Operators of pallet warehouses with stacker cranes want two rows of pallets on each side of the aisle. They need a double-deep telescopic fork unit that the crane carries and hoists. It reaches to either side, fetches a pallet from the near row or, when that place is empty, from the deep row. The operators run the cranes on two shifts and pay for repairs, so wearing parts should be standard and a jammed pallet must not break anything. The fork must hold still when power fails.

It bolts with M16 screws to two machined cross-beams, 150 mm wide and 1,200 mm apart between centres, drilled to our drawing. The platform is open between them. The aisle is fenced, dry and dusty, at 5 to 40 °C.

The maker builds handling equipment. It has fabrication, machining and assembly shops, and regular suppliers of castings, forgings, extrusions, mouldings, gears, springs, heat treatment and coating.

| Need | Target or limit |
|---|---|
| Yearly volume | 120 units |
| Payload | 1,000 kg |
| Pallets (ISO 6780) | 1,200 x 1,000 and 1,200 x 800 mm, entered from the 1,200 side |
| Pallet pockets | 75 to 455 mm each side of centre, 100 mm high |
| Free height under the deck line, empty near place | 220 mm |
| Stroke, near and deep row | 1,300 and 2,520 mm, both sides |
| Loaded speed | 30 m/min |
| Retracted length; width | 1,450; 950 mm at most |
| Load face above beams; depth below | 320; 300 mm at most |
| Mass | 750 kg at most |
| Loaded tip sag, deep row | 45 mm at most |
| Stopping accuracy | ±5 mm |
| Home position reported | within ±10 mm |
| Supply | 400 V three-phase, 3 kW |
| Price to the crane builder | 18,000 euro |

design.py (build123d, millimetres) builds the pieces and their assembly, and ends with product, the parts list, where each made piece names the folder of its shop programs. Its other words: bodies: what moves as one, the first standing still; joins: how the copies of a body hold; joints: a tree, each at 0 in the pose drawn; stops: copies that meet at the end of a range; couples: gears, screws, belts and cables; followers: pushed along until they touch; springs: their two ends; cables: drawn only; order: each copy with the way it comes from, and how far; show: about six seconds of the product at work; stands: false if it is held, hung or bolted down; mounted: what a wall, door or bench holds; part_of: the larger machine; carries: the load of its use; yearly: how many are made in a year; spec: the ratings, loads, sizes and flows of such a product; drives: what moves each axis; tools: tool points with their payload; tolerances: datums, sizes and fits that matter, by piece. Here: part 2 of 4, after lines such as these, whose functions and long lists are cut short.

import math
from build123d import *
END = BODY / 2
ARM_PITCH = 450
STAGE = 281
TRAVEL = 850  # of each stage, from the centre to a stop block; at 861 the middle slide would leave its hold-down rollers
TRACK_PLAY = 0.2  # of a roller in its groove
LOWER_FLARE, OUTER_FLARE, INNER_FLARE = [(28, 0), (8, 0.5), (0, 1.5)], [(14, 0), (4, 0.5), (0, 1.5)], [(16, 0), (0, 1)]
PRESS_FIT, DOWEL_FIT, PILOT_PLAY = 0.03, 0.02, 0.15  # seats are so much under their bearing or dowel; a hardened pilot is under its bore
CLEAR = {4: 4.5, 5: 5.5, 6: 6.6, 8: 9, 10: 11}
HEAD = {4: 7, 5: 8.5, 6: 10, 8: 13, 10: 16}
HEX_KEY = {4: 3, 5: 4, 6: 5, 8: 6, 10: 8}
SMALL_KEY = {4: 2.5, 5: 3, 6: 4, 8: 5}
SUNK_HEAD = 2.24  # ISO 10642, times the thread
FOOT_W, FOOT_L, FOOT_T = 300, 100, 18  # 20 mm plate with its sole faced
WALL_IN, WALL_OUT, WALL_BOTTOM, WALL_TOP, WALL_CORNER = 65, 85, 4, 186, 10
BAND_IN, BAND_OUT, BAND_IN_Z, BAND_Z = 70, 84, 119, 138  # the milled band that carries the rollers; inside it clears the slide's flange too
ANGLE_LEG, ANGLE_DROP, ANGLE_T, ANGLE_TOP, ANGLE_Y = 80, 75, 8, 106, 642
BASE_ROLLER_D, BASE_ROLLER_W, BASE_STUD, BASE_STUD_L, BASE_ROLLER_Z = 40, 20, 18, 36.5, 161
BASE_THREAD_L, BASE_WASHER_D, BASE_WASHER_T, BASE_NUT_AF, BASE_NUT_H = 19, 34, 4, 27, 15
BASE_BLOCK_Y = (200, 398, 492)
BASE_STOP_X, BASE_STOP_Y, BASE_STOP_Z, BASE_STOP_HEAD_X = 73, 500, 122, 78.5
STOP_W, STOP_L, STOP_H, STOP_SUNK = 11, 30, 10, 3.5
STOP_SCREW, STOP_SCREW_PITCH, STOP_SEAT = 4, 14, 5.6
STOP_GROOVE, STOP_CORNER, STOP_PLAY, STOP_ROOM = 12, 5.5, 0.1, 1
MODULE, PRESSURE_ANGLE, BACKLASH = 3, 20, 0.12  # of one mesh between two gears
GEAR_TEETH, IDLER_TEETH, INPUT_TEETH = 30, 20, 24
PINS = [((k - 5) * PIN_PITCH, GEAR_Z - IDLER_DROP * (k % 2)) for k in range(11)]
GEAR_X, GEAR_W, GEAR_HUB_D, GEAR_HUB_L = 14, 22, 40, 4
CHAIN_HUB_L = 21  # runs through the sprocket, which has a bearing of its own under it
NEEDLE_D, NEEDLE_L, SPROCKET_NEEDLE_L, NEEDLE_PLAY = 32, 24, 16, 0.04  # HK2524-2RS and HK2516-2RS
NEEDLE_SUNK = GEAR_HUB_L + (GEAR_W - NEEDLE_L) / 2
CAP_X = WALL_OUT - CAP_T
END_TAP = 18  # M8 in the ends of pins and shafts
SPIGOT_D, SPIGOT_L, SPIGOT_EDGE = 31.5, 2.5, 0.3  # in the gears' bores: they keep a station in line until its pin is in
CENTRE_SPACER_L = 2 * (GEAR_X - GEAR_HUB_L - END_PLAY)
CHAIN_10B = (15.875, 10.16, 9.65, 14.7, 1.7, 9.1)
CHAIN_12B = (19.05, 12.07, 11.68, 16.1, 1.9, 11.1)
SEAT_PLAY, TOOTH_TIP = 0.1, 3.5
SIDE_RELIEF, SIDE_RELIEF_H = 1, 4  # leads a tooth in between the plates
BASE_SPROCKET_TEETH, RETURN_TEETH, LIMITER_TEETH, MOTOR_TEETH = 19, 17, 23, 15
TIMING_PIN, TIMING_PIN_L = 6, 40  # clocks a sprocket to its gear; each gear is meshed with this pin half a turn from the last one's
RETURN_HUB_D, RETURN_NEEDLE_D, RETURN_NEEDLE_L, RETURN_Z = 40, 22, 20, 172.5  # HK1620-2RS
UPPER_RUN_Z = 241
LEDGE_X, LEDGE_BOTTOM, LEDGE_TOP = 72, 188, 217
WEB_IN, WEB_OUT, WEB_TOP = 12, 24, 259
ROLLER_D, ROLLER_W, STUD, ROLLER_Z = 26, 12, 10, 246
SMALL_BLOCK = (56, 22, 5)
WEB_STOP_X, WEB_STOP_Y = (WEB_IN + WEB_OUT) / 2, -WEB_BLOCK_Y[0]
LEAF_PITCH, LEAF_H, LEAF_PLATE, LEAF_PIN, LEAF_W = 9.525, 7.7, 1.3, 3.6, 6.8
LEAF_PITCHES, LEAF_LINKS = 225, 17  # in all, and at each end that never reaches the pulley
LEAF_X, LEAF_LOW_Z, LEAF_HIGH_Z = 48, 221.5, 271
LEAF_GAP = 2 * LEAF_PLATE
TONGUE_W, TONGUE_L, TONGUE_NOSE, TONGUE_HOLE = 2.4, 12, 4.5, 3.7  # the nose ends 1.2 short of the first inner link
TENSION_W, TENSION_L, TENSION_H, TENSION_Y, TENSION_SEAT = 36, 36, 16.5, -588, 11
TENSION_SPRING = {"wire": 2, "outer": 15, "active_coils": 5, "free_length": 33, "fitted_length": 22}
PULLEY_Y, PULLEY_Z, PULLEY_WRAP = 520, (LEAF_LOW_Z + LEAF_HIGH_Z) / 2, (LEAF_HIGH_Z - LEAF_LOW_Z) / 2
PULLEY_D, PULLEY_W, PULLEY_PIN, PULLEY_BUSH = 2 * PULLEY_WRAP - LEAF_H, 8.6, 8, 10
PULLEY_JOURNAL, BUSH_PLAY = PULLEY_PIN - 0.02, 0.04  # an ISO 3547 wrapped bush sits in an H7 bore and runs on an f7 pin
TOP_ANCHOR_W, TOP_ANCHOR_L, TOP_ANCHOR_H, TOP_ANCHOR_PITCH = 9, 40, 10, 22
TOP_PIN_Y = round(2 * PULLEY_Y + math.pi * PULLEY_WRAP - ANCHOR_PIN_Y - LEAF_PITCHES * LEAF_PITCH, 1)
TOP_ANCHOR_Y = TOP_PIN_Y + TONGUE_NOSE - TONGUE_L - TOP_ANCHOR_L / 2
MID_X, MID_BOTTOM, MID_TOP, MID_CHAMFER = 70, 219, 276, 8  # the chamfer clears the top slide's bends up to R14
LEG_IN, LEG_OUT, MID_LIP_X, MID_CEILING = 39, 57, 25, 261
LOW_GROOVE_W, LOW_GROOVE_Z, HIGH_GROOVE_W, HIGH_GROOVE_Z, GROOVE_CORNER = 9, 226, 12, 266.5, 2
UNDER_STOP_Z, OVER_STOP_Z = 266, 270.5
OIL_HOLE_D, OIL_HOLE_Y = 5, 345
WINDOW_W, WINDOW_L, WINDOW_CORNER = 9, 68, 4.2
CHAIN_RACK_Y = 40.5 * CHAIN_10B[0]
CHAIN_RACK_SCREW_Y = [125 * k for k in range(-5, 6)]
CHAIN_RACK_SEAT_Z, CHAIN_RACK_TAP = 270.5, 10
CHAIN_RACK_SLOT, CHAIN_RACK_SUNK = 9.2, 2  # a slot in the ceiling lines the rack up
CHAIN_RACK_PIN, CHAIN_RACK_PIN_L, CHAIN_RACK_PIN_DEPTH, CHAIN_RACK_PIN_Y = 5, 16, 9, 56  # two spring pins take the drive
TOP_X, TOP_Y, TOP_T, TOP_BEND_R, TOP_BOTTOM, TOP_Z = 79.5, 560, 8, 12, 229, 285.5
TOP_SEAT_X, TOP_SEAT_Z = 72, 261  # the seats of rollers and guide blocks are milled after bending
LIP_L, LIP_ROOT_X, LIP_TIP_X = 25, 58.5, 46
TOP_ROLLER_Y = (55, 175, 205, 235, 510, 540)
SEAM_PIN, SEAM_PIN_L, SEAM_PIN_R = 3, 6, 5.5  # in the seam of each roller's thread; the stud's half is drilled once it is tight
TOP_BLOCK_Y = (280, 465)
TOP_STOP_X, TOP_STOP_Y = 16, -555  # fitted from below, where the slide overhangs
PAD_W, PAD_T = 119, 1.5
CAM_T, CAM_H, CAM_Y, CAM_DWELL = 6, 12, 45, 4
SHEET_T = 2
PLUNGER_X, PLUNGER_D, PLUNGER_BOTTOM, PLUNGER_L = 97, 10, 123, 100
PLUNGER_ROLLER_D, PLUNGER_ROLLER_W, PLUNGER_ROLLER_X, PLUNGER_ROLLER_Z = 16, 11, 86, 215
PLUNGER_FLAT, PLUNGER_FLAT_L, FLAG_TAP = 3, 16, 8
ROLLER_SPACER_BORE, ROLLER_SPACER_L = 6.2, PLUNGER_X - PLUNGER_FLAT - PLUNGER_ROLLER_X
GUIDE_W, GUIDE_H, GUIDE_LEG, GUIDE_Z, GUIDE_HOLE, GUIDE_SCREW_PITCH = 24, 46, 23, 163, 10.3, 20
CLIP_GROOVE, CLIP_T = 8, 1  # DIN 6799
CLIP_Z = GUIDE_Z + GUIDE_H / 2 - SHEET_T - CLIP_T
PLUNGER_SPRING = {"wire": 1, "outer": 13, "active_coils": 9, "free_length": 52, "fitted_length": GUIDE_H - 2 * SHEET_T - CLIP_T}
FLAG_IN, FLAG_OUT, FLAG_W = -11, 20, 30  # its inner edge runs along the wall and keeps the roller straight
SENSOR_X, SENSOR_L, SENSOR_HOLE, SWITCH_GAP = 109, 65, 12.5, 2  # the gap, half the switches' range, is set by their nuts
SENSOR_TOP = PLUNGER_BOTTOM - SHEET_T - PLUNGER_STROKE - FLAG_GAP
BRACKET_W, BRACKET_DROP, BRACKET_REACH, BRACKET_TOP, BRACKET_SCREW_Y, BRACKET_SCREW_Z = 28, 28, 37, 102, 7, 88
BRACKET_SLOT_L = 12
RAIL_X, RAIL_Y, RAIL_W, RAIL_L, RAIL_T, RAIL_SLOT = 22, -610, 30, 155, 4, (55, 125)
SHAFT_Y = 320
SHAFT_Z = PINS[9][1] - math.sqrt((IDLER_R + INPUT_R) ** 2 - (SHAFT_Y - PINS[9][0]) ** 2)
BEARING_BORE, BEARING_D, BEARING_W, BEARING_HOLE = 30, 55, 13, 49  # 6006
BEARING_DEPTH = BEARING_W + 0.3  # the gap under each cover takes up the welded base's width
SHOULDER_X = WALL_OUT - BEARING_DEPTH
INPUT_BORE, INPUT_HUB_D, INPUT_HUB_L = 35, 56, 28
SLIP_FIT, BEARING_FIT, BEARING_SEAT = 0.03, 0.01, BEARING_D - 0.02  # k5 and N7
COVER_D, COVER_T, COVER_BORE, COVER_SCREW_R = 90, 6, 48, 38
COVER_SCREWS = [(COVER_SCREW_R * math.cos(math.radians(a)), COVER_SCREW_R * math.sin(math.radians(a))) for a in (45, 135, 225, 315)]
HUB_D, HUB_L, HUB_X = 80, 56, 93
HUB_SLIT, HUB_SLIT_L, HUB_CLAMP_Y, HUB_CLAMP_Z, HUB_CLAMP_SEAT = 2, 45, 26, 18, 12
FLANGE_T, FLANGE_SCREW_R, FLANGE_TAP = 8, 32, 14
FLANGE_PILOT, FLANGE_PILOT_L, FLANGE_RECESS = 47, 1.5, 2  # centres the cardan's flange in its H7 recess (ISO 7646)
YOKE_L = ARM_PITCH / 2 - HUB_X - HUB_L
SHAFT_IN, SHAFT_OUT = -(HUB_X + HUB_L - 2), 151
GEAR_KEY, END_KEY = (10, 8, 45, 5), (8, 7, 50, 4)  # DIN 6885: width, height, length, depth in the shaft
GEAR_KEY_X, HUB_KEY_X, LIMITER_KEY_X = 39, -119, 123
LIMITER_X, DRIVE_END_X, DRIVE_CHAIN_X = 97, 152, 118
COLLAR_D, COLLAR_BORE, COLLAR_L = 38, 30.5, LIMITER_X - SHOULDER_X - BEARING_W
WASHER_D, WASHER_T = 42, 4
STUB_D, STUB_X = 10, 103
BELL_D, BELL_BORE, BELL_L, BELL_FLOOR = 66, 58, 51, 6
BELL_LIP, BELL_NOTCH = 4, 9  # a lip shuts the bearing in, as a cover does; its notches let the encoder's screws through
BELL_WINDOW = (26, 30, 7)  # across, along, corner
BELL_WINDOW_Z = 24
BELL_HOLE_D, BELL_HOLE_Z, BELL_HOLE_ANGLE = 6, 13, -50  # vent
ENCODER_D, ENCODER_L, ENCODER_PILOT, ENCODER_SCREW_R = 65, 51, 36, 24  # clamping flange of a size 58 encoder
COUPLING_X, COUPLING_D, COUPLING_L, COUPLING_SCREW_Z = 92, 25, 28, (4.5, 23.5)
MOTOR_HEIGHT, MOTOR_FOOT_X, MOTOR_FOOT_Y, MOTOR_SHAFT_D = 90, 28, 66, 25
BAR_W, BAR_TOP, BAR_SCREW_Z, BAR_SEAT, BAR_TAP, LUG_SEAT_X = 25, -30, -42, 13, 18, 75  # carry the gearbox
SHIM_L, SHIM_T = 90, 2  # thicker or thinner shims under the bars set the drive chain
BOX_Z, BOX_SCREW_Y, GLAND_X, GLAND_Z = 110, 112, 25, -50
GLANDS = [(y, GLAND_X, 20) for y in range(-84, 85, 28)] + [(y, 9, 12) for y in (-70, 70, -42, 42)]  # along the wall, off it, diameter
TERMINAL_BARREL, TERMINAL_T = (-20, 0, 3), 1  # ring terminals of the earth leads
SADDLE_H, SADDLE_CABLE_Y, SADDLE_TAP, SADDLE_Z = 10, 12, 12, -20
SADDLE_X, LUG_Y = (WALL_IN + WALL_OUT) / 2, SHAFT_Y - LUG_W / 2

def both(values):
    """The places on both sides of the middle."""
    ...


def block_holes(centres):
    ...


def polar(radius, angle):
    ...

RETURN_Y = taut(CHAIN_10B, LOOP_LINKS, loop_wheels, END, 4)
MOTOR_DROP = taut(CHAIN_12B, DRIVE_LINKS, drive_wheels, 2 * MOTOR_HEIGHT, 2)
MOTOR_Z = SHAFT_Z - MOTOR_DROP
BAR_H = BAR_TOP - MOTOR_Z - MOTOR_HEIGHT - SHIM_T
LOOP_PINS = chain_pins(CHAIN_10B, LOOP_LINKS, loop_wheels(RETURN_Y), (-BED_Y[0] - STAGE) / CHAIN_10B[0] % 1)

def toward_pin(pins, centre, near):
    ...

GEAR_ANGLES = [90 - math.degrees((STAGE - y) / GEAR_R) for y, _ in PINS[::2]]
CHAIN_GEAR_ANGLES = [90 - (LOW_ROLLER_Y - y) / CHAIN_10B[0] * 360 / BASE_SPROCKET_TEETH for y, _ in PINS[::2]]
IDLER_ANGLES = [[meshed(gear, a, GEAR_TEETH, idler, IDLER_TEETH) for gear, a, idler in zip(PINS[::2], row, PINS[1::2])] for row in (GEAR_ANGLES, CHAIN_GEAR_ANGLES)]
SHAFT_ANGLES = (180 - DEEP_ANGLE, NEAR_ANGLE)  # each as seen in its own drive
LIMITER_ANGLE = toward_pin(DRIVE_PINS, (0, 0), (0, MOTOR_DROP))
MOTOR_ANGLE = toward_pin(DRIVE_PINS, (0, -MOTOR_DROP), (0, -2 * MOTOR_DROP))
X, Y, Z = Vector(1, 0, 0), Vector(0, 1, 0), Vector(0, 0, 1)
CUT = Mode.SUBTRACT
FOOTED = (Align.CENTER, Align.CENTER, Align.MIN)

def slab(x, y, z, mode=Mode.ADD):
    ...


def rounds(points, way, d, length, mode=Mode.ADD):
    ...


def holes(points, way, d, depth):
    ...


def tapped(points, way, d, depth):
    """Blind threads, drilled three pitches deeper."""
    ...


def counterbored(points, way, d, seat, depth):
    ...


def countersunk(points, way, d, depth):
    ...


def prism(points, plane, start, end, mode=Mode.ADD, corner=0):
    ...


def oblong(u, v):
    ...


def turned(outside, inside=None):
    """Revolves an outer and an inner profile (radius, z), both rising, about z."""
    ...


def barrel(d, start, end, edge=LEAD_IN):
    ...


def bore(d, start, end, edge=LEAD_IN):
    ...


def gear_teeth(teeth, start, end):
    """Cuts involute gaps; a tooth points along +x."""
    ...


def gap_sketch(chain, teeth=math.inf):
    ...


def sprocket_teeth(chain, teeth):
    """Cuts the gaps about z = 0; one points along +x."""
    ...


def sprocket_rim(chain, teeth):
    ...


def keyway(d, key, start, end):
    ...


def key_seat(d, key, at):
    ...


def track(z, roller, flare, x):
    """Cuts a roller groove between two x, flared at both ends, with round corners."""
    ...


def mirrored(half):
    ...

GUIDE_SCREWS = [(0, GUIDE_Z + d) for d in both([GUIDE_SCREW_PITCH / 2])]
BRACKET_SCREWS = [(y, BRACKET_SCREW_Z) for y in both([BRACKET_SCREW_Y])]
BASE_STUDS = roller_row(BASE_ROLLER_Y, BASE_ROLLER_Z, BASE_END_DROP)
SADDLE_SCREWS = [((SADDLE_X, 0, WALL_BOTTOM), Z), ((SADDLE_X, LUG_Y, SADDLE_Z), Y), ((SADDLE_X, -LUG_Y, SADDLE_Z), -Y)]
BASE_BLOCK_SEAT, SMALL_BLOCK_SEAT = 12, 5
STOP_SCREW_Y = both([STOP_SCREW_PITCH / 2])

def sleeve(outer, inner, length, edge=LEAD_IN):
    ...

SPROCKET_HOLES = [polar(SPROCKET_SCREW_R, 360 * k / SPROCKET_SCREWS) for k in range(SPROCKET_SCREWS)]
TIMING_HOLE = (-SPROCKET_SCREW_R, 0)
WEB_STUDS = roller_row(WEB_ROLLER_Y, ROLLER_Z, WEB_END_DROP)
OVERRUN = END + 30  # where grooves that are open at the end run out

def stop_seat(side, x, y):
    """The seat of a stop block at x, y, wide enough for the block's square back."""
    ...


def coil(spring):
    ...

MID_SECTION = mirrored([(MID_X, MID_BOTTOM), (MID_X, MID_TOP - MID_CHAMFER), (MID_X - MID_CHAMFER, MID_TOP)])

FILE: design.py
TRACK_LOW, TRACK_HIGH = (ROLLER_Z + d for d in both([(ROLLER_D + TRACK_PLAY) / 2]))


def stop_groove(side, x, y):
    """The groove in which a stop at x, y runs until the stage has made its travel."""
    return oblong((side * (x - STOP_GROOVE / 2), side * (x + STOP_GROOVE / 2)), (-side * OVERRUN, side * (y + TRAVEL + STOP_L / 2)))


def window(side):
    return oblong([side * LEAF_X + d for d in both([WINDOW_W / 2])], [side * PULLEY_Y + d for d in both([WINDOW_L / 2])])


def make_middle_slide():
    with BuildPart() as part:
        prism(MID_SECTION, Plane.XZ, -END, END)
        slab(both([MID_LIP_X]), (-END, END), (MID_BOTTOM, MID_CEILING), CUT)
        slab(both([CHAIN_RACK_SLOT / 2]), (-END, END), (MID_CEILING, MID_CEILING + CHAIN_RACK_SUNK), CUT)
        track(ROLLER_Z, ROLLER_D, INNER_FLARE, both([LEG_IN]))
        for s in (-1, 1):
            track(ROLLER_Z, ROLLER_D, OUTER_FLARE, (s * LEG_OUT, s * TOP_X))
            for width, depth in ((LOW_GROOVE_W, (LEDGE_BOTTOM, LOW_GROOVE_Z)), (HIGH_GROOVE_W, (HIGH_GROOVE_Z, TOP_Z))):
                prism(oblong([s * LEAF_X + d for d in both([width / 2])], depth), Plane.XZ, -END, END, CUT, GROOVE_CORNER)
            prism(window(s), Plane.XY, MID_BOTTOM, MID_TOP, CUT, WINDOW_CORNER)
            holes([(s * LEG_IN, s * PULLEY_Y, PULLEY_Z)], X * s, PULLEY_JOURNAL - PRESS_FIT, LEG_OUT - LEG_IN)
            prism(stop_groove(s, WEB_STOP_X, WEB_STOP_Y), Plane.XY, MID_CEILING, UNDER_STOP_Z, CUT, STOP_CORNER)
            prism(stop_groove(s, TOP_STOP_X, TOP_STOP_Y), Plane.XY, OVER_STOP_Z, MID_TOP, CUT, STOP_CORNER)
            holes([(s * TOP_STOP_X, s * OIL_HOLE_Y, MID_TOP)], -Z, OIL_HOLE_D, MID_TOP - UNDER_STOP_Z)
            holes([(0, s * CHAIN_RACK_PIN_Y, MID_CEILING + CHAIN_RACK_SUNK)], Z, CHAIN_RACK_PIN, CHAIN_RACK_PIN_DEPTH)
        counterbored([(0, y, MID_TOP) for y in CHAIN_RACK_SCREW_Y], -Z, 5, MID_TOP - CHAIN_RACK_SEAT_Z, MID_TOP - MID_CEILING)
    return part.part


CHAIN_RACK_GAPS = [k * CHAIN_10B[0] for k in range(-int(CHAIN_RACK_Y / CHAIN_10B[0]), int(CHAIN_RACK_Y / CHAIN_10B[0]) + 1)]
CHAIN_RACK_BACK = MID_CEILING + CHAIN_RACK_SUNK - UPPER_RUN_Z


def make_chain_rack():
    """Along x, its pitch line on y = 0, its teeth toward -y."""
    gap, half = gap_sketch(CHAIN_10B), CHAIN_10B[5] / 2
    section = mirrored([(half - SIDE_RELIEF, -TOOTH_TIP), (half, SIDE_RELIEF_H - TOOTH_TIP), (half, CHAIN_RACK_BACK)])
    with BuildPart() as part:
        prism([(y, z) for z, y in section], Plane.YZ, -CHAIN_RACK_Y, CHAIN_RACK_Y)
        with BuildSketch():
            with Locations([(x, 0) for x in CHAIN_RACK_GAPS]):
                add(gap, rotation=-90)
        extrude(amount=CHAIN_10B[5], both=True, mode=CUT)
        tapped([(x, CHAIN_RACK_BACK, 0) for x in CHAIN_RACK_SCREW_Y], -Y, 5, CHAIN_RACK_TAP)
        holes([(x, CHAIN_RACK_BACK, 0) for x in both([CHAIN_RACK_PIN_Y])], -Y, CHAIN_RACK_PIN, CHAIN_RACK_PIN_DEPTH)
    return part.part


def make_pulley():
    return sleeve(PULLEY_D, PULLEY_BUSH, PULLEY_W)


def make_pulley_pin():
    with BuildPart() as part:
        turned(barrel(PULLEY_JOURNAL, 0, LEG_OUT - LEG_IN))
    return part.part


# ======== Top slide
TOP_IN, TOP_UNDER, TOP_STUD_L = TOP_X - TOP_T, TOP_Z - TOP_T, TOP_X - TOP_SEAT_X
TOP_ANCHOR_SCREWS = [(s * LEAF_X, s * (TOP_ANCHOR_Y + d)) for s in (1, -1) for d in both([TOP_ANCHOR_PITCH / 2])]


def make_top_slide():
    with BuildPart() as part:
        with BuildSketch(Plane.XZ) as section:
            Polygon(*mirrored([(TOP_IN, TOP_UNDER), (TOP_IN, TOP_BOTTOM), (TOP_X, TOP_BOTTOM), (TOP_X, TOP_Z)]), align=None)
            fillet([v for v in section.vertices() if v.Y == TOP_UNDER], TOP_BEND_R)
            fillet(section.vertices().group_by(Axis.Y)[-1], TOP_BEND_R + TOP_T)
        extrude(amount=TOP_Y, both=True)
        slab(both([TOP_SEAT_X]), both([TOP_Y]), (TOP_BOTTOM, TOP_SEAT_Z), CUT)
        for s in (-1, 1):
            prism(mirrored([(LIP_ROOT_X, s * TOP_Y), (LIP_TIP_X, s * (TOP_Y + LIP_L))]), Plane.XY, TOP_UNDER, TOP_Z)
        for s in (-1, 1):
            prism(stop_seat(s, TOP_STOP_X, TOP_STOP_Y), Plane.XY, TOP_UNDER, TOP_UNDER + STOP_SUNK, CUT, STOP_CORNER)
            holes([(s * TOP_STOP_X, s * TOP_STOP_Y + y, TOP_Z) for y in STOP_SCREW_Y], -Z, STOP_SCREW, TOP_T)
        holes([(-TOP_X, y, ROLLER_Z) for y in both(TOP_ROLLER_Y)], X, STUD, 2 * TOP_X)
        holes([(-TOP_X, y, ROLLER_Z + SEAM_PIN_R) for y in both(TOP_ROLLER_Y)], X, SEAM_PIN, 2 * TOP_X)
        holes([(-TOP_X, y, ROLLER_Z) for y in block_holes(TOP_BLOCK_Y)], X, SMALL_BLOCK[2], 2 * TOP_X)
        countersunk([(x, y, TOP_Z) for x, y in TOP_ANCHOR_SCREWS], -Z, 5, TOP_T)
    return part.part


def make_pad():
    with BuildPart() as part:
        prism(oblong(both([PAD_W / 2]), both([TOP_Y])), Plane.XY, 0, PAD_T, corner=1)
    return part.part


CAM_OUTLINE = mirrored([(CAM_DWELL, -CAM_H), (CAM_Y, -3), (CAM_Y, 0)])


def make_centre_cam():
    with BuildPart() as part:
        prism(CAM_OUTLINE, Plane.XY, 0, CAM_T)
    return part.part


def make_top_anchor():
    with BuildPart() as part:
        slab(both([TOP_ANCHOR_W / 2]), both([TOP_ANCHOR_L / 2]), (-TOP_ANCHOR_H, 0))
        slab(both([TONGUE_W / 2]), (0, TOP_ANCHOR_L / 2 + TONGUE_L), (-TOP_ANCHOR_H, 0))
        holes([(-TONGUE_W, TOP_PIN_Y - TOP_ANCHOR_Y, LEAF_HIGH_Z - TOP_UNDER)], X, TONGUE_HOLE, 2 * TONGUE_W)
        holes([(0, y, 0) for y in both([TOP_ANCHOR_PITCH / 2])], -Z, 5, TOP_ANCHOR_H)
    return part.part


# ======== Centre switch
def make_plunger_guide():
    half = GUIDE_H / 2
    with BuildPart() as part:
        with BuildSketch(Plane.XZ):
            with Locations((GUIDE_LEG, 0)):
                RectangleRounded(2 * GUIDE_LEG, GUIDE_H, 2 * SHEET_T)
                RectangleRounded(2 * (GUIDE_LEG - SHEET_T), GUIDE_H - 2 * SHEET_T, SHEET_T, mode=CUT)
                Rectangle(GUIDE_LEG, GUIDE_H, align=(Align.MIN, Align.CENTER), mode=CUT)
        extrude(amount=GUIDE_W / 2, both=True)
        holes([(PLUNGER_X - BAND_OUT, 0, -half)], Z, GUIDE_HOLE, GUIDE_H)
        holes([(0, 0, z) for z in both([GUIDE_SCREW_PITCH / 2])], X, CLEAR[4], SHEET_T)
    return part.part


BRACKET_SLOTS = [oblong([y + d for d in both([CLEAR[4] / 2])], [z - BRACKET_TOP + d for d in both([BRACKET_SLOT_L / 2])]) for y, z in BRACKET_SCREWS]


def make_sensor_bracket():
    with BuildPart() as part:
        with BuildSketch(Plane.XZ):
            with Locations((BRACKET_REACH, -BRACKET_DROP)):
                RectangleRounded(2 * BRACKET_REACH, 2 * BRACKET_DROP, 2 * SHEET_T)
                RectangleRounded(2 * (BRACKET_REACH - SHEET_T), 2 * (BRACKET_DROP - SHEET_T), SHEET_T, mode=CUT)
                Rectangle(BRACKET_REACH, BRACKET_DROP, align=(Align.MAX, Align.MIN), mode=Mode.INTERSECT)
        extrude(amount=BRACKET_W / 2, both=True)
        holes([(SENSOR_X - WALL_OUT, 0, 0)], -Z, SENSOR_HOLE, SHEET_T)
        for slot in BRACKET_SLOTS:
            prism(slot, Plane.YZ, 0, SHEET_T, CUT, SHEET_T)
    return part.part


CLIP_SLOT = (CLIP_Z - PLUNGER_BOTTOM, CLIP_Z - PLUNGER_BOTTOM + CLIP_T + 0.05)


def make_plunger():
    rod = barrel(PLUNGER_D, 0, PLUNGER_L)
    groove = [(PLUNGER_D / 2, CLIP_SLOT[0]), (CLIP_GROOVE / 2, CLIP_SLOT[0]), (CLIP_GROOVE / 2, CLIP_SLOT[1]), (PLUNGER_D / 2, CLIP_SLOT[1])]
    with BuildPart() as part:
        turned(rod[:2] + groove + rod[2:])
        slab((-PLUNGER_D, -PLUNGER_FLAT), both([PLUNGER_D]), (PLUNGER_L - PLUNGER_FLAT_L, PLUNGER_L), CUT)
        holes([(-PLUNGER_D, 0, PLUNGER_ROLLER_Z - PLUNGER_BOTTOM)], X, 6, 2 * PLUNGER_D)
        tapped([(0, 0, 0)], Z, 4, FLAG_TAP)
    return part.part


def make_roller_spacer():
    return sleeve(PLUNGER_D, ROLLER_SPACER_BORE, ROLLER_SPACER_L, 0.3)


def make_plunger_spring():
    return coil(PLUNGER_SPRING)


def make_flag():
    with BuildPart() as part:
        prism(oblong((FLAG_IN, FLAG_OUT), both([FLAG_W / 2])), Plane.XY, 0, SHEET_T, corner=1)
        holes([(0, 0, 0)], Z, CLEAR[4], SHEET_T)
    return part.part


RAIL_OUTLINE, RAIL_WINDOW = oblong(both([RAIL_W / 2]), (0, RAIL_L)), oblong(both([SENSOR_HOLE / 2]), RAIL_SLOT)
RAIL_CORNER, SLOT_CORNER = 12, 6


def make_switch_rail():
    with BuildPart() as part:
        prism(RAIL_OUTLINE, Plane.XY, 0, RAIL_T, corner=RAIL_CORNER)
        prism(RAIL_WINDOW, Plane.XY, 0, RAIL_T, CUT, SLOT_CORNER)
    return part.part


# ======== Drives
INPUT_L = GEAR_W + INPUT_HUB_L
INPUT_BLANK = barrel(MODULE * (INPUT_TEETH + 2), 0, GEAR_W, 1) + [(INPUT_HUB_D / 2, GEAR_W)] + barrel(INPUT_HUB_D, 0, INPUT_L)[2:]
SET_SCREW_Z = GEAR_W + INPUT_HUB_L / 2


def make_input_gear():
    with BuildPart() as part:
        turned(INPUT_BLANK, bore(INPUT_BORE, 0, INPUT_L))
        gear_teeth(INPUT_TEETH, 0, GEAR_W)
        keyway(INPUT_BORE, GEAR_KEY, 0, INPUT_L)
        holes([(0, 0, SET_SCREW_Z)], Y, 6, INPUT_HUB_D)
    return part.part


def shaft_profile(outer_end):
    """From the cardan end: hub seat, bearing seat, gear seat, bearing seat, and the outer end."""
    end, seat, middle = (BEARING_BORE - SLIP_FIT) / 2, (BEARING_BORE + BEARING_FIT) / 2, INPUT_BORE - SLIP_FIT
    return ([(end - 1, SHAFT_IN), (end, SHAFT_IN + 1), (end, -WALL_OUT - 2), (seat, -WALL_OUT), (seat, -SHOULDER_X)]
            + barrel(middle, -SHOULDER_X, SHOULDER_X) + [(seat, SHOULDER_X), (seat, WALL_OUT), (end, WALL_OUT + 2)] + outer_end)


DRIVE_SHAFT = shaft_profile(barrel(BEARING_BORE - SLIP_FIT, 0, SHAFT_OUT, 1)[2:])
ENCODER_SHAFT = shaft_profile([(BEARING_BORE / 2 - 1, WALL_OUT + 3), (STUB_D / 2, WALL_OUT + 3)] + barrel(STUB_D, 0, STUB_X)[2:])
KEY_SEATS = [(BEARING_BORE, END_KEY, HUB_KEY_X), (INPUT_BORE, GEAR_KEY, GEAR_KEY_X), (BEARING_BORE, END_KEY, LIMITER_KEY_X)]
ENCODER_KEY_SEATS = [KEY_SEATS[0], (INPUT_BORE, GEAR_KEY, -GEAR_KEY_X)]


def make_drive_shaft():
    with BuildPart() as part:
        turned(DRIVE_SHAFT)
        for seat in KEY_SEATS:
            key_seat(*seat)
        tapped([(0, 0, SHAFT_OUT)], -Z, 8, END_TAP)
    return part.part


def make_encoder_shaft():
    with BuildPart() as part:
        turned(ENCODER_SHAFT)
        for seat in ENCODER_KEY_SEATS:
            key_seat(*seat)
    return part.part


def make_bearing_cover():
    with BuildPart() as part:
        turned(barrel(COVER_D, 0, COVER_T), bore(COVER_BORE, 0, COVER_T))
        countersunk([(x, y, COVER_T) for x, y in COVER_SCREWS], -Z, 5, COVER_T)
    return part.part


BELL_OUTSIDE = barrel(COVER_D, 0, COVER_T) + [(BELL_D / 2, COVER_T)] + barrel(BELL_D, 0, BELL_L)[2:]
BELL_INSIDE = bore(COVER_BORE, 0, BELL_L)[:2] + [(COVER_BORE / 2, BELL_L - BELL_FLOOR), (ENCODER_PILOT / 2, BELL_L - BELL_FLOOR)] + bore(ENCODER_PILOT, 0, BELL_L)[2:]
ENCODER_SCREWS = [polar(ENCODER_SCREW_R, a) for a in (90, 210, 330)]


def make_encoder_bell():
    across, along, corner = BELL_WINDOW
    with BuildPart() as part:
        turned(BELL_OUTSIDE, BELL_INSIDE)
        holes([(0, 0, BELL_LIP)], Z, BELL_BORE, BELL_L - BELL_FLOOR - BELL_LIP)
        holes([(x, y, 0) for x, y in ENCODER_SCREWS], Z, BELL_NOTCH, BELL_LIP)
        prism(oblong(both([across / 2]), [BELL_WINDOW_Z + d for d in both([along / 2])]), Plane.YZ, 0, BELL_D, CUT, corner)
        holes([(0, 0, BELL_HOLE_Z)], Vector(polar(1, BELL_HOLE_ANGLE)), BELL_HOLE_D, BELL_D)
        holes([(x, y, 0) for x, y in COVER_SCREWS], Z, CLEAR[5], COVER_T)
        holes([(x, y, BELL_L) for x, y in ENCODER_SCREWS], -Z, CLEAR[4], BELL_FLOOR)
    return part.part


FLANGE_SCREWS = [polar(FLANGE_SCREW_R, a) for a in (45, 135, 225, 315)]
HUB_END = HUB_L + FLANGE_PILOT_L
HUB_BLANK = barrel(HUB_D, 0, HUB_L, 1) + [((FLANGE_PILOT - SLIP_FIT) / 2, HUB_L)] + barrel(FLANGE_PILOT - SLIP_FIT, 0, HUB_END, SPIGOT_EDGE)[2:]


def make_clamp_hub():
    clamps = both([HUB_CLAMP_Y])
    with BuildPart() as part:
        turned(HUB_BLANK, bore(BEARING_BORE, 0, HUB_END))
        keyway(BEARING_BORE, END_KEY, 0, HUB_END)
        slab(both([HUB_SLIT / 2]), both([HUB_D]), (0, HUB_SLIT_L), CUT)
        counterbored([(HUB_D / 2, y, HUB_CLAMP_Z) for y in clamps], -X, 10, HUB_D / 2 - HUB_CLAMP_SEAT, HUB_D / 2)
        holes([(0, y, HUB_CLAMP_Z) for y in clamps], -X, 10, HUB_D / 2)
        tapped([(x, y, HUB_L) for x, y in FLANGE_SCREWS], -Z, 8, FLANGE_TAP)
    return part.part


def make_shaft_collar():
    return sleeve(COLLAR_D, COLLAR_BORE, COLLAR_L)


def make_end_washer():
    return sleeve(WASHER_D, CLEAR[8], WASHER_T)


def make_motor_bar():
    """Its ends are faced to the width that its welded base measures."""
    with BuildPart() as part:
        Box(2 * WALL_IN, BAR_W, BAR_H, align=FOOTED)
        counterbored([(x, 0, BAR_H) for x in both([MOTOR_FOOT_X])], -Z, 10, BAR_H - BAR_SEAT, BAR_H)
        for s in (-1, 1):
            tapped([(s * WALL_IN, 0, BAR_H + BAR_SCREW_Z - BAR_TOP)], X * -s, 10, BAR_TAP)
    return part.part


SHIM_OUTLINE = oblong(both([SHIM_L / 2]), both([BAR_W / 2]))


def make_motor_shim():
    with BuildPart() as part:
        prism(SHIM_OUTLINE, Plane.XY, 0, SHIM_T, corner=2)
        holes([(x, 0, 0) for x in both([MOTOR_FOOT_X])], Z, CLEAR[10], SHIM_T)
    return part.part


# ======== Bought parts, to their outer sizes
def socket(af, top, depth):
    prism([polar(af / math.sqrt(3), 60 * k) for k in range(6)], Plane.XY, top - depth, top, CUT)


def make_cap_screw(d, length):
    with BuildPart() as part:
        turned([(d / 2, -length), (d / 2, 0), (HEAD[d] / 2, 0), (HEAD[d] / 2, d)])
        socket(HEX_KEY[d], d, 0.55 * d)
    return part.part


def make_sunk_screw(d, length):
    with BuildPart() as part:
        turned([(d / 2, -length), (d / 2, (1 - SUNK_HEAD) * d / 2), (SUNK_HEAD * d / 2, 0)])
        socket(SMALL_KEY[d], 0, 0.44 * d)
    return part.part


def make_button_screw(d, length):
    with BuildPart() as part:
        turned([(d / 2, -length), (d / 2, 0), (0.95 * d, 0), (0.95 * d, 0.1 * d), (0.72 * d, 0.38 * d), (0.42 * d, 0.55 * d)])
        socket(SMALL_KEY[d], 0.55 * d, 0.33 * d)
    return part.part


def make_set_screw(d, length):
    with BuildPart() as part:
        rounds([(0, 0, 0)], -Z, d, length)
        socket(d / 2, 0, 0.4 * length)
    return part.part


# Cap screws are of class 12.9, countersunk and button screws 10.9, rods 8.8. All screws, studs and nuts without a lock nut take medium thread-locker.
SCREWS = {
    "Base block screw": ("ISO4762", 6, 25), "Base stop screw": ("ISO4762", 6, 20), "Pin screw": ("ISO10642", 8, 20), "Guide screw": ("ISO7380", 4, 10),
    "Bracket screw": ("ISO7380", 4, 10), "Sprocket screw": ("ISO4762", 6, 35), "Flag screw": ("ISO7380", 4, 8), "Rack screw": ("ISO4762", 6, 20),
    "Bed screw": ("ISO4762", 6, 30), "Jack screw": ("ISO10642", 8, 70), "Web block screw": ("ISO4762", 5, 12), "Web stop screw": ("ISO4762", STOP_SCREW, 12),
    "Tension screw": ("ISO4762", 5, 20), "Chain rack screw": ("ISO4762", 5, 16), "Top block screw": ("ISO4762", 5, 12), "Top stop screw": ("ISO4762", STOP_SCREW, 10),
    "Anchor screw": ("ISO10642", 5, 16), "Gear set screw": ("ISO4026", 6, 10), "Cover screw": ("ISO10642", 5, 16), "Clamp screw": ("ISO4762", 10, 30),
    "Flange screw": ("ISO4762", 8, 20), "End screw": ("ISO4762", 8, 20), "Motor screw": ("ISO4762", 10, 30), "Lug screw": ("ISO4762", 10, 25),
    "Bell screw": ("ISO4762", 5, 16), "Encoder screw": ("ISO4762", 4, 12), "Box screw": ("ISO4762", 5, 12), "Saddle screw": ("ISO4762", 5, 20),
    "Coupling screw": ("ISO4026", 4, 6), "Lock screw": ("ISO4026", 6, 12), "Earth screw": ("ISO4762", 5, 10),
}


def make_screw(standard, d, length):
    return {"ISO4762": make_cap_screw, "ISO10642": make_sunk_screw, "ISO7380": make_button_screw, "ISO4026": make_set_screw}[standard](d, length)


def make_rod(d, start, end):
    with BuildPart() as part:
        turned(barrel(d, start, end))
    return part.part


def make_spring_pin(d, length):
    """As it sits in its hole, its slit shut."""
    with BuildPart() as part:
        turned(barrel(d, 0, length, d / 10), [(0.3 * d, 0), (0.3 * d, length)])
    return part.part


def make_nut(d, af, height):
    with BuildPart() as part:
        turned(barrel(1.17 * af, 0, height, 0.1 * af), [(d / 2, 0), (d / 2, height)])
        prism([polar(af / math.sqrt(3), 60 * k) for k in range(6)], Plane.XY, 0, height, Mode.INTERSECT)
    return part.part


def make_ring(outer, inner, length):
    with BuildPart() as part:
        turned([(outer / 2, 0), (outer / 2, length)], [(inner / 2, 0), (inner / 2, length)])
    return part.part

def make_e_clip():
    with BuildPart() as part:
        turned([(CLIP_GROOVE, 0), (CLIP_GROOVE, CLIP_T)], [(CLIP_GROOVE / 2, 0), (CLIP_GROOVE / 2, CLIP_T)])
        slab((0, CLIP_GROOVE), both([0.42 * CLIP_GROOVE]), (0, CLIP_T), CUT)
    return part.part


def make_key(key):
    with BuildPart() as part:
        with BuildSketch():
            SlotOverall(key[2], key[0])
        extrude(amount=key[1])
    return part.part


def make_cam_follower(d, width, stud, stud_length, ring=True, pinned=False):
    """Its shoulder on z = 0 and its stud toward -z; without the ring, that is a piece of its own."""
    race = 0.38 * d
    head = [(race, 1)] + barrel(d, 1, width + 1, 1) if ring else [(race, width + 1)]
    with BuildPart() as part:
        turned([(stud / 2 - 0.5, -stud_length), (stud / 2, 0.5 - stud_length), (stud / 2, 0), (race, 0)] + head)
        socket(round(stud * 0.45), width + 1, stud / 3)
        if stud > STUD:
            holes([(0, 0, -stud_length)], Z, 6, 3)  # grease way
        if pinned:
            holes([(0, -SEAM_PIN_R, -stud_length)], Z, SEAM_PIN, SEAM_PIN_L)
    return part.part


def make_follower_ring(d, width):
    with BuildPart() as part:
        turned(barrel(d, 1, width + 1, 1), [(0.38 * d, 1), (0.38 * d, width + 1)])
    return part.part


def make_roller_chain(chain, pins, waisted):
    pitch, roller, inside, height, plate, _ = chain
    links = []
    for gap in (inside / 2, inside / 2 + plate):
        with BuildPart() as link:
            with BuildSketch(Plane.XY.offset(gap), Plane.XY.offset(-gap - plate)):
                SlotCenterToCenter(pitch, height)
                if waisted:
                    with Locations([(0, y) for y in both([0.4 * height + pitch / 2])]):
                        Circle(pitch / 2, mode=CUT)
            extrude(amount=plate)
            if not links:
                rounds([(x, 0, -gap) for x in both([pitch / 2])], Z, roller, inside)
            elif waisted:
                for s in (-1, 1):
                    rounds([(x, 0, s * gap) for x in both([pitch / 2])], Z * s, roller / 2, plate + 1.2)
        links.append(link.part)
    places = [Location((p + q) / 2, (0, 0, math.degrees(math.atan2(q.Y - p.Y, q.X - p.X)))) for p, q in zip(pins, pins[1:] + pins[:1])]
    return Part(Compound([solid.moved(place) for k, place in enumerate(places) for solid in links[k % 2].solids()]).wrapped)


def make_leaf_chain_end():
    with BuildPart() as part:
        for first, planes, thick in ((0, (LEAF_GAP / 2, -LEAF_GAP / 2 - LEAF_PLATE), LEAF_PLATE), (1, (-LEAF_GAP / 2,), LEAF_GAP)):
            with BuildSketch(*[Plane.YZ.offset(x) for x in planes]):
                with Locations([((k + 0.5) * LEAF_PITCH, 0) for k in range(first, LEAF_LINKS, 2)]):
                    SlotCenterToCenter(LEAF_PITCH, LEAF_H)
            extrude(amount=thick)
        rounds([(-LEAF_W / 2, k * LEAF_PITCH, 0) for k in range(LEAF_LINKS + 1)], X, LEAF_PIN, LEAF_W)
    return part.part


CROSS_D, CROSS_L, EAR_R, EAR_GAP = 24, 66, 19, 22


def make_cardan_yoke():
    with BuildPart() as part:
        turned([(HUB_D / 2, 0), (HUB_D / 2, FLANGE_T), (23, FLANGE_T), (23, 20), (26, 22), (26, 26), (23, 28), (23, 32), (33, 44), (36, 56), (36, YOKE_L + EAR_R)])
        with BuildSketch(Plane.XZ):
            Polygon(*mirrored([(HUB_D, 0), (HUB_D, 30), (28, 38), (EAR_R, 56), (EAR_R, YOKE_L)]), align=None)
            with Locations((0, YOKE_L)):
                Circle(EAR_R)
        extrude(amount=HUB_D, both=True, mode=Mode.INTERSECT)
        prism(oblong(both([EAR_GAP]), (46, 2 * YOKE_L)), Plane.YZ, -HUB_D, HUB_D, CUT, 10)
        holes([(0, -HUB_D / 2, YOKE_L)], Y, CROSS_D, HUB_D)
        holes([(0, 0, 0)], Z, FLANGE_PILOT, FLANGE_RECESS)
        holes([(x, y, 0) for x, y in FLANGE_SCREWS], Z, CLEAR[8], FLANGE_T)
        holes([(x, y, FLANGE_T) for x, y in FLANGE_SCREWS], Z, HEAD[8] + 1, YOKE_L - EAR_R - FLANGE_T)
    return part.part


def make_cardan_cross():
    with BuildPart() as part:
        Box(28, 28, 26)
        chamfer(part.edges(), 3)
        for way in (X, -X, Y, -Y):
            rounds([(0, 0, 0)], way, 18, EAR_GAP)
            rounds([way * (EAR_GAP - 2)], way, CROSS_D, CROSS_L / 2 - EAR_GAP + 2)  # needle cup
            holes([way * CROSS_L / 2], -way, CROSS_D - 7, 1.2)  # inside its circlip
    return part.part


LIMITER_SEAT_D, LINING_D, LINING_T = 50, 100, 4


def make_torque_limiter():
    """Hub with its flange, pressure plate, disc springs and adjusting nut; z = 0 is the middle of the sprocket."""
    face, back, front = CHAIN_12B[5] / 2 + LINING_T, LIMITER_X - DRIVE_CHAIN_X, DRIVE_END_X - DRIVE_CHAIN_X
    with BuildPart() as part:
        turned([(30, back), (LINING_D / 2, back + 5), (LINING_D / 2, -face), (LIMITER_SEAT_D / 2, -face), (LIMITER_SEAT_D / 2, face), (LINING_D / 2 - 1, face),
                (LINING_D / 2 - 1, face + 5), (45, face + 5), (45, face + 8), (30, face + 12), (38, face + 12), (38, front - 4), (36, front - 2), (24, front - 2), (24, front)],
               bore(BEARING_BORE, back, front))
        keyway(BEARING_BORE, END_KEY, back, front)
        rounds([(*polar(31, a), front - 2) for a in (60, 180, 300)], Z, 9, 6)
    return part.part


def make_limiter_sprocket():
    half = CHAIN_12B[5] / 2
    with BuildPart() as part:
        turned(sprocket_rim(CHAIN_12B, LIMITER_TEETH), [(LIMITER_SEAT_D / 2, -half), (LIMITER_SEAT_D / 2, half)])
        sprocket_teeth(CHAIN_12B, LIMITER_TEETH)
    return part.part


def make_motor_sprocket():
    half, front = CHAIN_12B[5] / 2, DRIVE_END_X - DRIVE_CHAIN_X
    with BuildPart() as part:
        turned(sprocket_rim(CHAIN_12B, MOTOR_TEETH) + [(32, half), (32, front - 3), (29, front)], bore(MOTOR_SHAFT_D, -half, front))
        sprocket_teeth(CHAIN_12B, MOTOR_TEETH)
        keyway(MOTOR_SHAFT_D, END_KEY, -half, front)
    return part.part


# The gearmotor lies along z, counted from the middle of its arm; its feet point along +y.
# Its foot holes are those of no one catalogue, and the motor bars are drilled to suit the make that is bought
GEARBOX_BACK, GEARBOX_FRONT, NOSE_END, OUTPUT_D, OUTPUT_ROOT = -62, 74, 102, 35, 40
STATOR_FRONT, STATOR_BACK, STATOR_R, FIN_R = -108, -262, 73, 86
COWL_R, COWL_BACK = 93, -410
TERMINAL_Z, TERMINAL_X = -165, -112
MOTOR_GLAND = (TERMINAL_X - 46, 0, TERMINAL_Z - 22)
TIE_ANGLES, TIE_R, TIE_D = (45, 135, 225, 315), 79, 14  # ribs over the motor's tie bolts; the cowl's screws are in line with them
RATING_X, RATING_Y, RATING_Z = FIN_R + 1, (-28, 12), (TERMINAL_Z - 60, TERMINAL_Z + 25)
KNOCKOUT_Z, KNOCKOUT = -362, (30, 10)  # for the brake's release lever


def make_gearmotor():
    with BuildPart() as part:
        turned([(STATOR_R, STATOR_BACK), (STATOR_R, STATOR_FRONT), (FIN_R, STATOR_FRONT), (FIN_R, STATOR_FRONT + 12), (78, STATOR_FRONT + 22),
                (52, STATOR_FRONT + 26), (52, GEARBOX_BACK - 9), (62, GEARBOX_BACK - 9), (62, GEARBOX_BACK), (44, GEARBOX_FRONT), (36, NOSE_END)])
        with BuildSketch(Plane.XY.offset(STATOR_BACK)):
            with PolarLocations(FIN_R, 32, 180 / 32):
                Rectangle(FIN_R - STATOR_R + 1, 4, align=(Align.MAX, Align.CENTER))
        extrude(amount=STATOR_FRONT - STATOR_BACK - 0.5)
        prism(oblong(both([72]), (-58, MOTOR_HEIGHT)), Plane.XY, GEARBOX_BACK, GEARBOX_FRONT, corner=10)
        slab(both([80]), (MOTOR_HEIGHT - 20, MOTOR_HEIGHT), (GEARBOX_BACK - 16, GEARBOX_FRONT + 8))
        for span in ((GEARBOX_BACK + 2, GEARBOX_BACK + 70), (GEARBOX_FRONT - 10, GEARBOX_FRONT - 2)):
            slab(both([79]), (-44, MOTOR_HEIGHT - 20), span)
        for y in (20, 38, 56):
            slab(both([78]), (y, y + 7), (GEARBOX_BACK + 70, GEARBOX_FRONT - 10))
        for a in range(30, 360, 60):
            rounds([(*polar(38, a), GEARBOX_FRONT)], Z, 10, NOSE_END - GEARBOX_FRONT - 6)
        prism(oblong(both([48]), (TERMINAL_Z - 48, TERMINAL_Z + 48)), Plane.YZ, TERMINAL_X - 26, -60, corner=10)
        rounds([MOTOR_GLAND], X, 24, 20)
        slab((60, RATING_X), RATING_Y, RATING_Z)  # pad for the rating plate
        rounds([(*polar(TIE_R, a), STATOR_BACK) for a in TIE_ANGLES], Z, TIE_D, STATOR_FRONT - STATOR_BACK - 1)
        holes([(0, 0, OUTPUT_ROOT)], Z, OUTPUT_D + 0.06, NOSE_END)
        holes([(x, MOTOR_HEIGHT, z) for x in both([MOTOR_FOOT_Y]) for z in both([MOTOR_FOOT_X])], -Y, 10, 19)
    return part.part


def make_rating_plate():
    with BuildPart() as part:
        prism(oblong(RATING_Y, RATING_Z), Plane.YZ, RATING_X, RATING_X + 0.5, corner=3)
    return part.part


def make_fan_cowl():
    with BuildPart() as part:
        with BuildSketch(Plane.XY.offset(COWL_BACK)) as section:
            RegularPolygon(COWL_R, 8, major_radius=False, rotation=22.5)
            fillet(section.vertices(), 55)
        extrude(amount=STATOR_BACK - COWL_BACK)
        fillet(part.edges().group_by(Axis.Z)[0], 24)
        with BuildSketch(Plane.XY.offset(COWL_BACK)):
            with Locations([p for p in GridLocations(13, 13, 9, 9).local_locations if p.position.length < 57]):
                Rectangle(9, 9)
        extrude(amount=6, mode=CUT)  # air inlet
        for a in TIE_ANGLES:
            out = Vector(polar(1, a))
            with BuildSketch(Plane(out * (COWL_R - 1) + Z * KNOCKOUT_Z, x_dir=Z, z_dir=out)):
                SlotOverall(*KNOCKOUT)
                SlotOverall(*(size - 3 for size in KNOCKOUT), mode=CUT)
            extrude(amount=2, mode=CUT)
            prism([polar(4.6, 60 * k) for k in range(6)], Plane(Z * (STATOR_BACK - 9), x_dir=Z, z_dir=out), COWL_R - 1, COWL_R + 3.5)  # screw head
    return part.part


def make_gearmotor_shaft():
    shoulder, r = DRIVE_CHAIN_X - CHAIN_12B[5] / 2, (MOTOR_SHAFT_D - SLIP_FIT) / 2
    with BuildPart() as part:
        turned([(OUTPUT_D / 2, OUTPUT_ROOT), (OUTPUT_D / 2, shoulder), (r, shoulder), (r, SHAFT_OUT)])
        slab((0, MOTOR_SHAFT_D / 2 + END_KEY[1] - END_KEY[3]), both([END_KEY[0] / 2]), (shoulder + 3, SHAFT_OUT - 3))
        holes([(0, 0, SHAFT_OUT)], -Z, 8, END_TAP)
    return part.part


ENCODER_SOCKET = (0, -66, ENCODER_L / 2)


def make_encoder():
    with BuildPart() as part:
        turned([(ENCODER_PILOT / 2 - 0.01, -10), (ENCODER_PILOT / 2 - 0.01, 0), (ENCODER_D / 2 + 2, 0), (ENCODER_D / 2 + 2, 7), (ENCODER_D / 2, 7)]
               + barrel(ENCODER_D, 0, ENCODER_L, 2)[2:])
        prism(oblong(both([22]), (-56, 0)), Plane.XY, 8, ENCODER_L - 3, corner=5)  # bus hood
        rounds([ENCODER_SOCKET], Y, 15, 10)  # M12 plug
        holes([(0, 0, -10)], Z, STUB_D + 0.06, 30)
        holes([(-x, -y, 0) for x, y in ENCODER_SCREWS], Z, 4, 8)
    return part.part


def make_coupling():
    hub, folds = COUPLING_D / 2, [(r, 9 + 2 * k + d) for k in range(5) for r, d in ((9, 0.5), (12, 1.5))]
    with BuildPart() as part:
        turned([(hub, 0), (hub, 9)] + folds + [(hub, 19), (hub, COUPLING_L)], [(STUB_D / 2, 0), (STUB_D / 2, COUPLING_L)])
        holes([(0, 0, z) for z in COUPLING_SCREW_Z], X, 4, COUPLING_D)
    return part.part


def make_proximity_switch(length):
    with BuildPart() as part:
        turned([(3.5, -length), (5, 4 - length), (5, 10 - length), (6, 10 - length), (6, -1), (5.2, -1), (5.2, 0)])
    return part.part


def make_connector_box():
    """Its back on z = 0, its glands toward -y."""
    with BuildPart() as part:
        prism(oblong(both([BOX_SCREW_Y - 14]), (-34, 24)), Plane.XY, 0, 42, corner=6)
        prism(oblong(both([BOX_SCREW_Y + 9]), both([12])), Plane.XY, 0, 4, corner=4)
        holes([(x, 0, 0) for x in both([BOX_SCREW_Y])], Z, CLEAR[5], 4)
        for x, z, d in GLANDS:
            rounds([(x, GLAND_Z, z)], Y, d, 16)
        sockets = [(x, -5, 42) for x in (-55, 0, 55)]
        rounds(sockets, Z, 23, 14)
        holes(sockets, Z, 19, 14)
    return part.part


def make_earth_lug():
    with BuildPart() as part:
        rounds([(0, 0, 0)], Z, 10, TERMINAL_T)
        slab((TERMINAL_BARREL[0] + 8, 0), both([2.5]), (0, TERMINAL_T))
        rounds([TERMINAL_BARREL], X, 5.6, 10)
        holes([(0, 0, 0)], Z, 5.3, TERMINAL_T)
    return part.part


def make_cable_saddle():
    with BuildPart() as part:
        slab(both([8]), both([SADDLE_CABLE_Y + 7]), (-SADDLE_H, 0))
        holes([(-8, y, -SADDLE_H / 2) for y in both([SADDLE_CABLE_Y])], X, 6.5, 16)
        holes([(0, 0, 0)], -Z, CLEAR[5], SADDLE_H)
    return part.part


# ======== Where the copies stand. Each list holds the left arm (or the deep drive) first, then the right arm (or the near drive).
HALF_TURN = Rot(0, 0, 180)
MOUNT_Z = COWL_R - MOTOR_Z  # the crane's platform; the motors hang below it
ARMS = [Pos(x, 0, MOUNT_Z) for x in both([ARM_PITCH / 2])]
DRIVES = [turn * Pos(0, SHAFT_Y, MOUNT_Z + SHAFT_Z) for turn in (HALF_TURN, Rot(0, 0, 0))]


def across(x, y=0, z=0, way=1, angle=0):
    """A piece's z along +x or -x, and its x at an angle from +y."""
    return Plane((x, y, z), x_dir=(0, *polar(1, angle)), z_dir=X * way).location


def along(x, y, z, way=1):
    return Plane((x, y, z), x_dir=X, z_dir=Y * way).location


def under(x, y, z):
    return Pos(x, y, z) * Rot(0, 180, 0)


def paired(places):
    return places + [HALF_TURN * p for p in places]


def on_stage(stage, table):
    return {name: [arm * Pos(0, stage * STAGE, 0) * p for arm in ARMS for p in places] for name, places in table.items()}


def keyed(shaft, seat):
    d, key, at = seat
    return shaft * Plane((d / 2 - key[3], 0, at), x_dir=Z, z_dir=X).location


def drive_places(angle):
    """One drive about its shaft: the motor's arm at +x, the encoder's at -x."""
    arm = ARM_PITCH / 2
    shafts = [across(arm, angle=angle), across(-arm, way=-1, angle=angle)]
    gears = [across(a + GEAR_X, angle=angle) for a in (arm, -arm)]
    hubs = [across(s * (arm - HUB_X), way=-s, angle=angle) for s in (1, -1)]
    walls = [across(a + s * WALL_OUT, way=s) for a in (arm, -arm) for s in (1, -1)]
    encoder = across(-arm - WALL_OUT, way=-1) * Pos(0, 0, BELL_L) * HALF_TURN
    coupling = across(-arm - COUPLING_X, way=-1)
    ends = [across(arm + DRIVE_END_X), across(arm + DRIVE_END_X, 0, -MOTOR_DROP)]
    feet = MOTOR_HEIGHT - MOTOR_DROP
    return {
        "Drive shaft": shafts[:1],
        "Encoder shaft": shafts[1:],
        "Input gear": gears,
        "Gear key": [keyed(shafts[0], KEY_SEATS[1]), keyed(shafts[1], ENCODER_KEY_SEATS[1])],
        "Gear set screw": [p * along(0, (INPUT_BORE - SLIP_FIT) / 2 + 10, SET_SCREW_Z) for p in gears],
        "Hub key": [keyed(p, KEY_SEATS[0]) for p in shafts],
        "Limiter key": [keyed(shafts[0], KEY_SEATS[2])],
        "Bearing outer ring": [p * Pos(0, 0, -BEARING_DEPTH) for p in walls],
        "Bearing inner ring": [p * Pos(0, 0, -BEARING_DEPTH) for p in walls],
        "Bearing cover": walls[:3],
        "Cover screw": [p * Pos(x, y, COVER_T) for p in walls[:3] for x, y in COVER_SCREWS],
        "Clamp hub": hubs,
        "Clamp screw": [p * across(HUB_CLAMP_SEAT, y, HUB_CLAMP_Z) for p in hubs for y in both([HUB_CLAMP_Y])],
        "Cardan yoke": [p * Pos(0, 0, HUB_L) * Rot(0, 0, a) for p, a in zip(hubs, (0, 90))],
        "Cardan cross": [across(0, angle=angle)],
        "Flange screw": [p * Pos(x, y, HUB_L + FLANGE_T) for p in hubs for x, y in FLANGE_SCREWS],
        "Shaft collar": [across(arm + LIMITER_X - COLLAR_L)],
        "Torque limiter": [across(arm + DRIVE_CHAIN_X, angle=angle)],
        "Friction lining": [across(arm + DRIVE_CHAIN_X + s * CHAIN_12B[5] / 2, way=s) for s in (-1, 1)],
        "Limiter sprocket": [across(arm + DRIVE_CHAIN_X, angle=LIMITER_ANGLE)],
        "End washer": ends,
        "End screw": [p * Pos(0, 0, WASHER_T) for p in ends],
        "Drive chain": [across(arm + DRIVE_CHAIN_X)],
        "Motor sprocket": [across(arm + DRIVE_CHAIN_X, 0, -MOTOR_DROP, angle=MOTOR_ANGLE)],
        "Motor shim": [Pos(arm, y, feet) for y in both([MOTOR_FOOT_Y])],
        "Motor bar": [Pos(arm, y, feet + SHIM_T) for y in both([MOTOR_FOOT_Y])],
        "Motor screw": [Pos(arm + x, y, feet + SHIM_T + BAR_SEAT) for y in both([MOTOR_FOOT_Y]) for x in both([MOTOR_FOOT_X])],
        "Lug screw": [across(arm + s * LUG_SEAT_X, y, BAR_SCREW_Z - SHAFT_Z, s) for s in (1, -1) for y in both([MOTOR_FOOT_Y])],
        "Encoder bell": walls[3:],
        "Bell screw": [walls[3] * Pos(x, y, COVER_T) for x, y in COVER_SCREWS],
        "Encoder": [encoder],
        "Encoder rotor": [encoder],
        "Encoder screw": [walls[3] * under(x, y, BELL_L - BELL_FLOOR) for x, y in ENCODER_SCREWS],
        "Coupling": [coupling],
        "Coupling screw": [coupling * across(STUB_D / 2 + SCREWS["Coupling screw"][2], 0, z) for z in COUPLING_SCREW_Z],
    }


RACK_GEARS = [across(-GEAR_X, y, z, -1, a) for (y, z), a in zip(PINS[::2], GEAR_ANGLES)]
CHAIN_GEARS = [across(GEAR_X, y, z, 1, a) for (y, z), a in zip(PINS[::2], CHAIN_GEAR_ANGLES)]
IDLERS = [across(s * GEAR_X, y, z, s, a) for s, row in zip((-1, 1), IDLER_ANGLES) for (y, z), a in zip(PINS[1::2], row)]
BASE_ROLLERS = paired([across(BAND_IN, y, z, -1) for y, z in BASE_STUDS])
WEB_ROLLERS = paired([across(WEB_OUT, y, z) for y, z in WEB_STUDS])
WEB_STOPS, TOP_STOPS = paired([Pos(WEB_STOP_X, WEB_STOP_Y, WEB_TOP - STOP_SUNK)]), paired([under(TOP_STOP_X, TOP_STOP_Y, TOP_UNDER + STOP_SUNK)])
SPRING_Y = TENSION_Y - TENSION_L / 2 - TENSION_SPRING["fitted_length"]
MOTORS = [d * across(ARM_PITCH / 2, 0, -MOTOR_DROP) for d in DRIVES]
INNER_WALLS, OUTER_WALLS = [ARMS[0], ARMS[1] * HALF_TURN], [ARMS[0] * HALF_TURN, ARMS[1]]
SADDLES = [plate * Plane(SADDLE_SCREWS[k][0], x_dir=X, z_dir=SADDLE_SCREWS[k][1]).location for plate, used in (
    (OUTER_WALLS[0], [2]), (INNER_WALLS[0], [0, 2]), (INNER_WALLS[1], [0, 1]), (OUTER_WALLS[1], [0, 2])) for k in used]
EARTH_LUGS = [along(x, LUG_Y, MOUNT_Z + SADDLE_Z, -1) for x in both([ARM_PITCH / 2 - SADDLE_X])]
BOX = INNER_WALLS[1] * across(WALL_OUT, 0, BOX_Z)
DRIVE_TABLES = [drive_places(a) for a in SHAFT_ANGLES]

BASE_PLACES = on_stage(0, {
    "Foot": paired([Pos(0, END - FOOT_L / 2, 0)]),
    "End angle": paired([under(0, -ANGLE_Y, ANGLE_TOP)]),
    "Base roller stud": BASE_ROLLERS,
    "Base roller ring": BASE_ROLLERS,
    "Base roller washer": paired([across(BAND_OUT, y, z) for y, z in BASE_STUDS]),
    "Base roller nut": paired([across(BAND_OUT + BASE_WASHER_T, y, z) for y, z in BASE_STUDS]),
    "Base guide block": paired([across(BAND_IN, y, BASE_ROLLER_Z, -1) for y in both(BASE_BLOCK_Y)]),
    "Base block screw": paired([across(BAND_IN - BASE_BLOCK_SEAT, y, BASE_ROLLER_Z, -1) for y in block_holes(BASE_BLOCK_Y)]),
    "Base stop": paired([across(BASE_STOP_X, BASE_STOP_Y, BASE_STOP_Z, -1)]),
    "Base stop screw": paired([across(BASE_STOP_HEAD_X, BASE_STOP_Y, BASE_STOP_Z)]),
    "Pin cap": paired([across(CAP_X, y, z) for y, z in PINS]),
    "Pin screw": paired([across(WALL_OUT, y, z) for y, z in PINS]),
    "Outer spacer": paired([across(WALL_IN, y, z, -1) for y, z in PINS]),
    "Centre spacer": [across(-CENTRE_SPACER_L / 2, y, z) for y, z in PINS[1::2]],
    "Thrust ring": [across(-CENTRE_SPACER_L / 2, y, z) for y, z in PINS[::2]],
    "Plunger guide": [Pos(BAND_OUT, 0, GUIDE_Z)],
    "Guide screw": [across(BAND_OUT + SHEET_T, y, z) for y, z in GUIDE_SCREWS],
    "Plunger spring": [Pos(PLUNGER_X, 0, CLIP_Z - PLUNGER_SPRING["fitted_length"])],
    "Sensor bracket": [Pos(WALL_OUT, 0, BRACKET_TOP)],
    "Bracket screw": [across(WALL_OUT + SHEET_T, y, z) for y, z in BRACKET_SCREWS],
    "Proximity switch": [Pos(SENSOR_X, 0, SENSOR_TOP)],
    "Switch nut": [Pos(SENSOR_X, 0, BRACKET_TOP), under(SENSOR_X, 0, BRACKET_TOP - SHEET_T)],
})
WHEEL_PLACES = on_stage(0, {
    "Rack gear": RACK_GEARS,
    "Chain gear": CHAIN_GEARS,
    "Idler gear": IDLERS,
    "Gear bearing": [p * Pos(0, 0, (GEAR_W - NEEDLE_L) / 2) for p in RACK_GEARS + CHAIN_GEARS + IDLERS],
    "Sprocket bearing": [p * Pos(0, 0, NEEDLE_SUNK - CHAIN_HUB_L) for p in CHAIN_GEARS],
    "Timing pin": [p * Pos(*TIMING_HOLE, GEAR_W - TIMING_PIN_L) for p in CHAIN_GEARS],
    "Base sprocket": [p * Pos(0, 0, -GEAR_X) for p in CHAIN_GEARS],
    "Sprocket screw": [p * Pos(x, y, GEAR_W) for p in CHAIN_GEARS for x, y in SPROCKET_HOLES],
}) | on_stage(1, {
    "Return sprocket": [across(0, y, RETURN_Z, angle=toward_pin(LOOP_PINS, (y, RETURN_Z), (2 * y, RETURN_Z))) for y in both([RETURN_Y])],
    "Return bearing": [across(-RETURN_NEEDLE_L / 2, y, RETURN_Z) for y in both([RETURN_Y])],
}) | on_stage(2, {
    "Pulley": paired([across(LEAF_X - PULLEY_W / 2, PULLEY_Y, PULLEY_Z)]),
    "Pulley bush": paired([across(LEAF_X - PULLEY_PIN / 2, PULLEY_Y, PULLEY_Z)]),
})
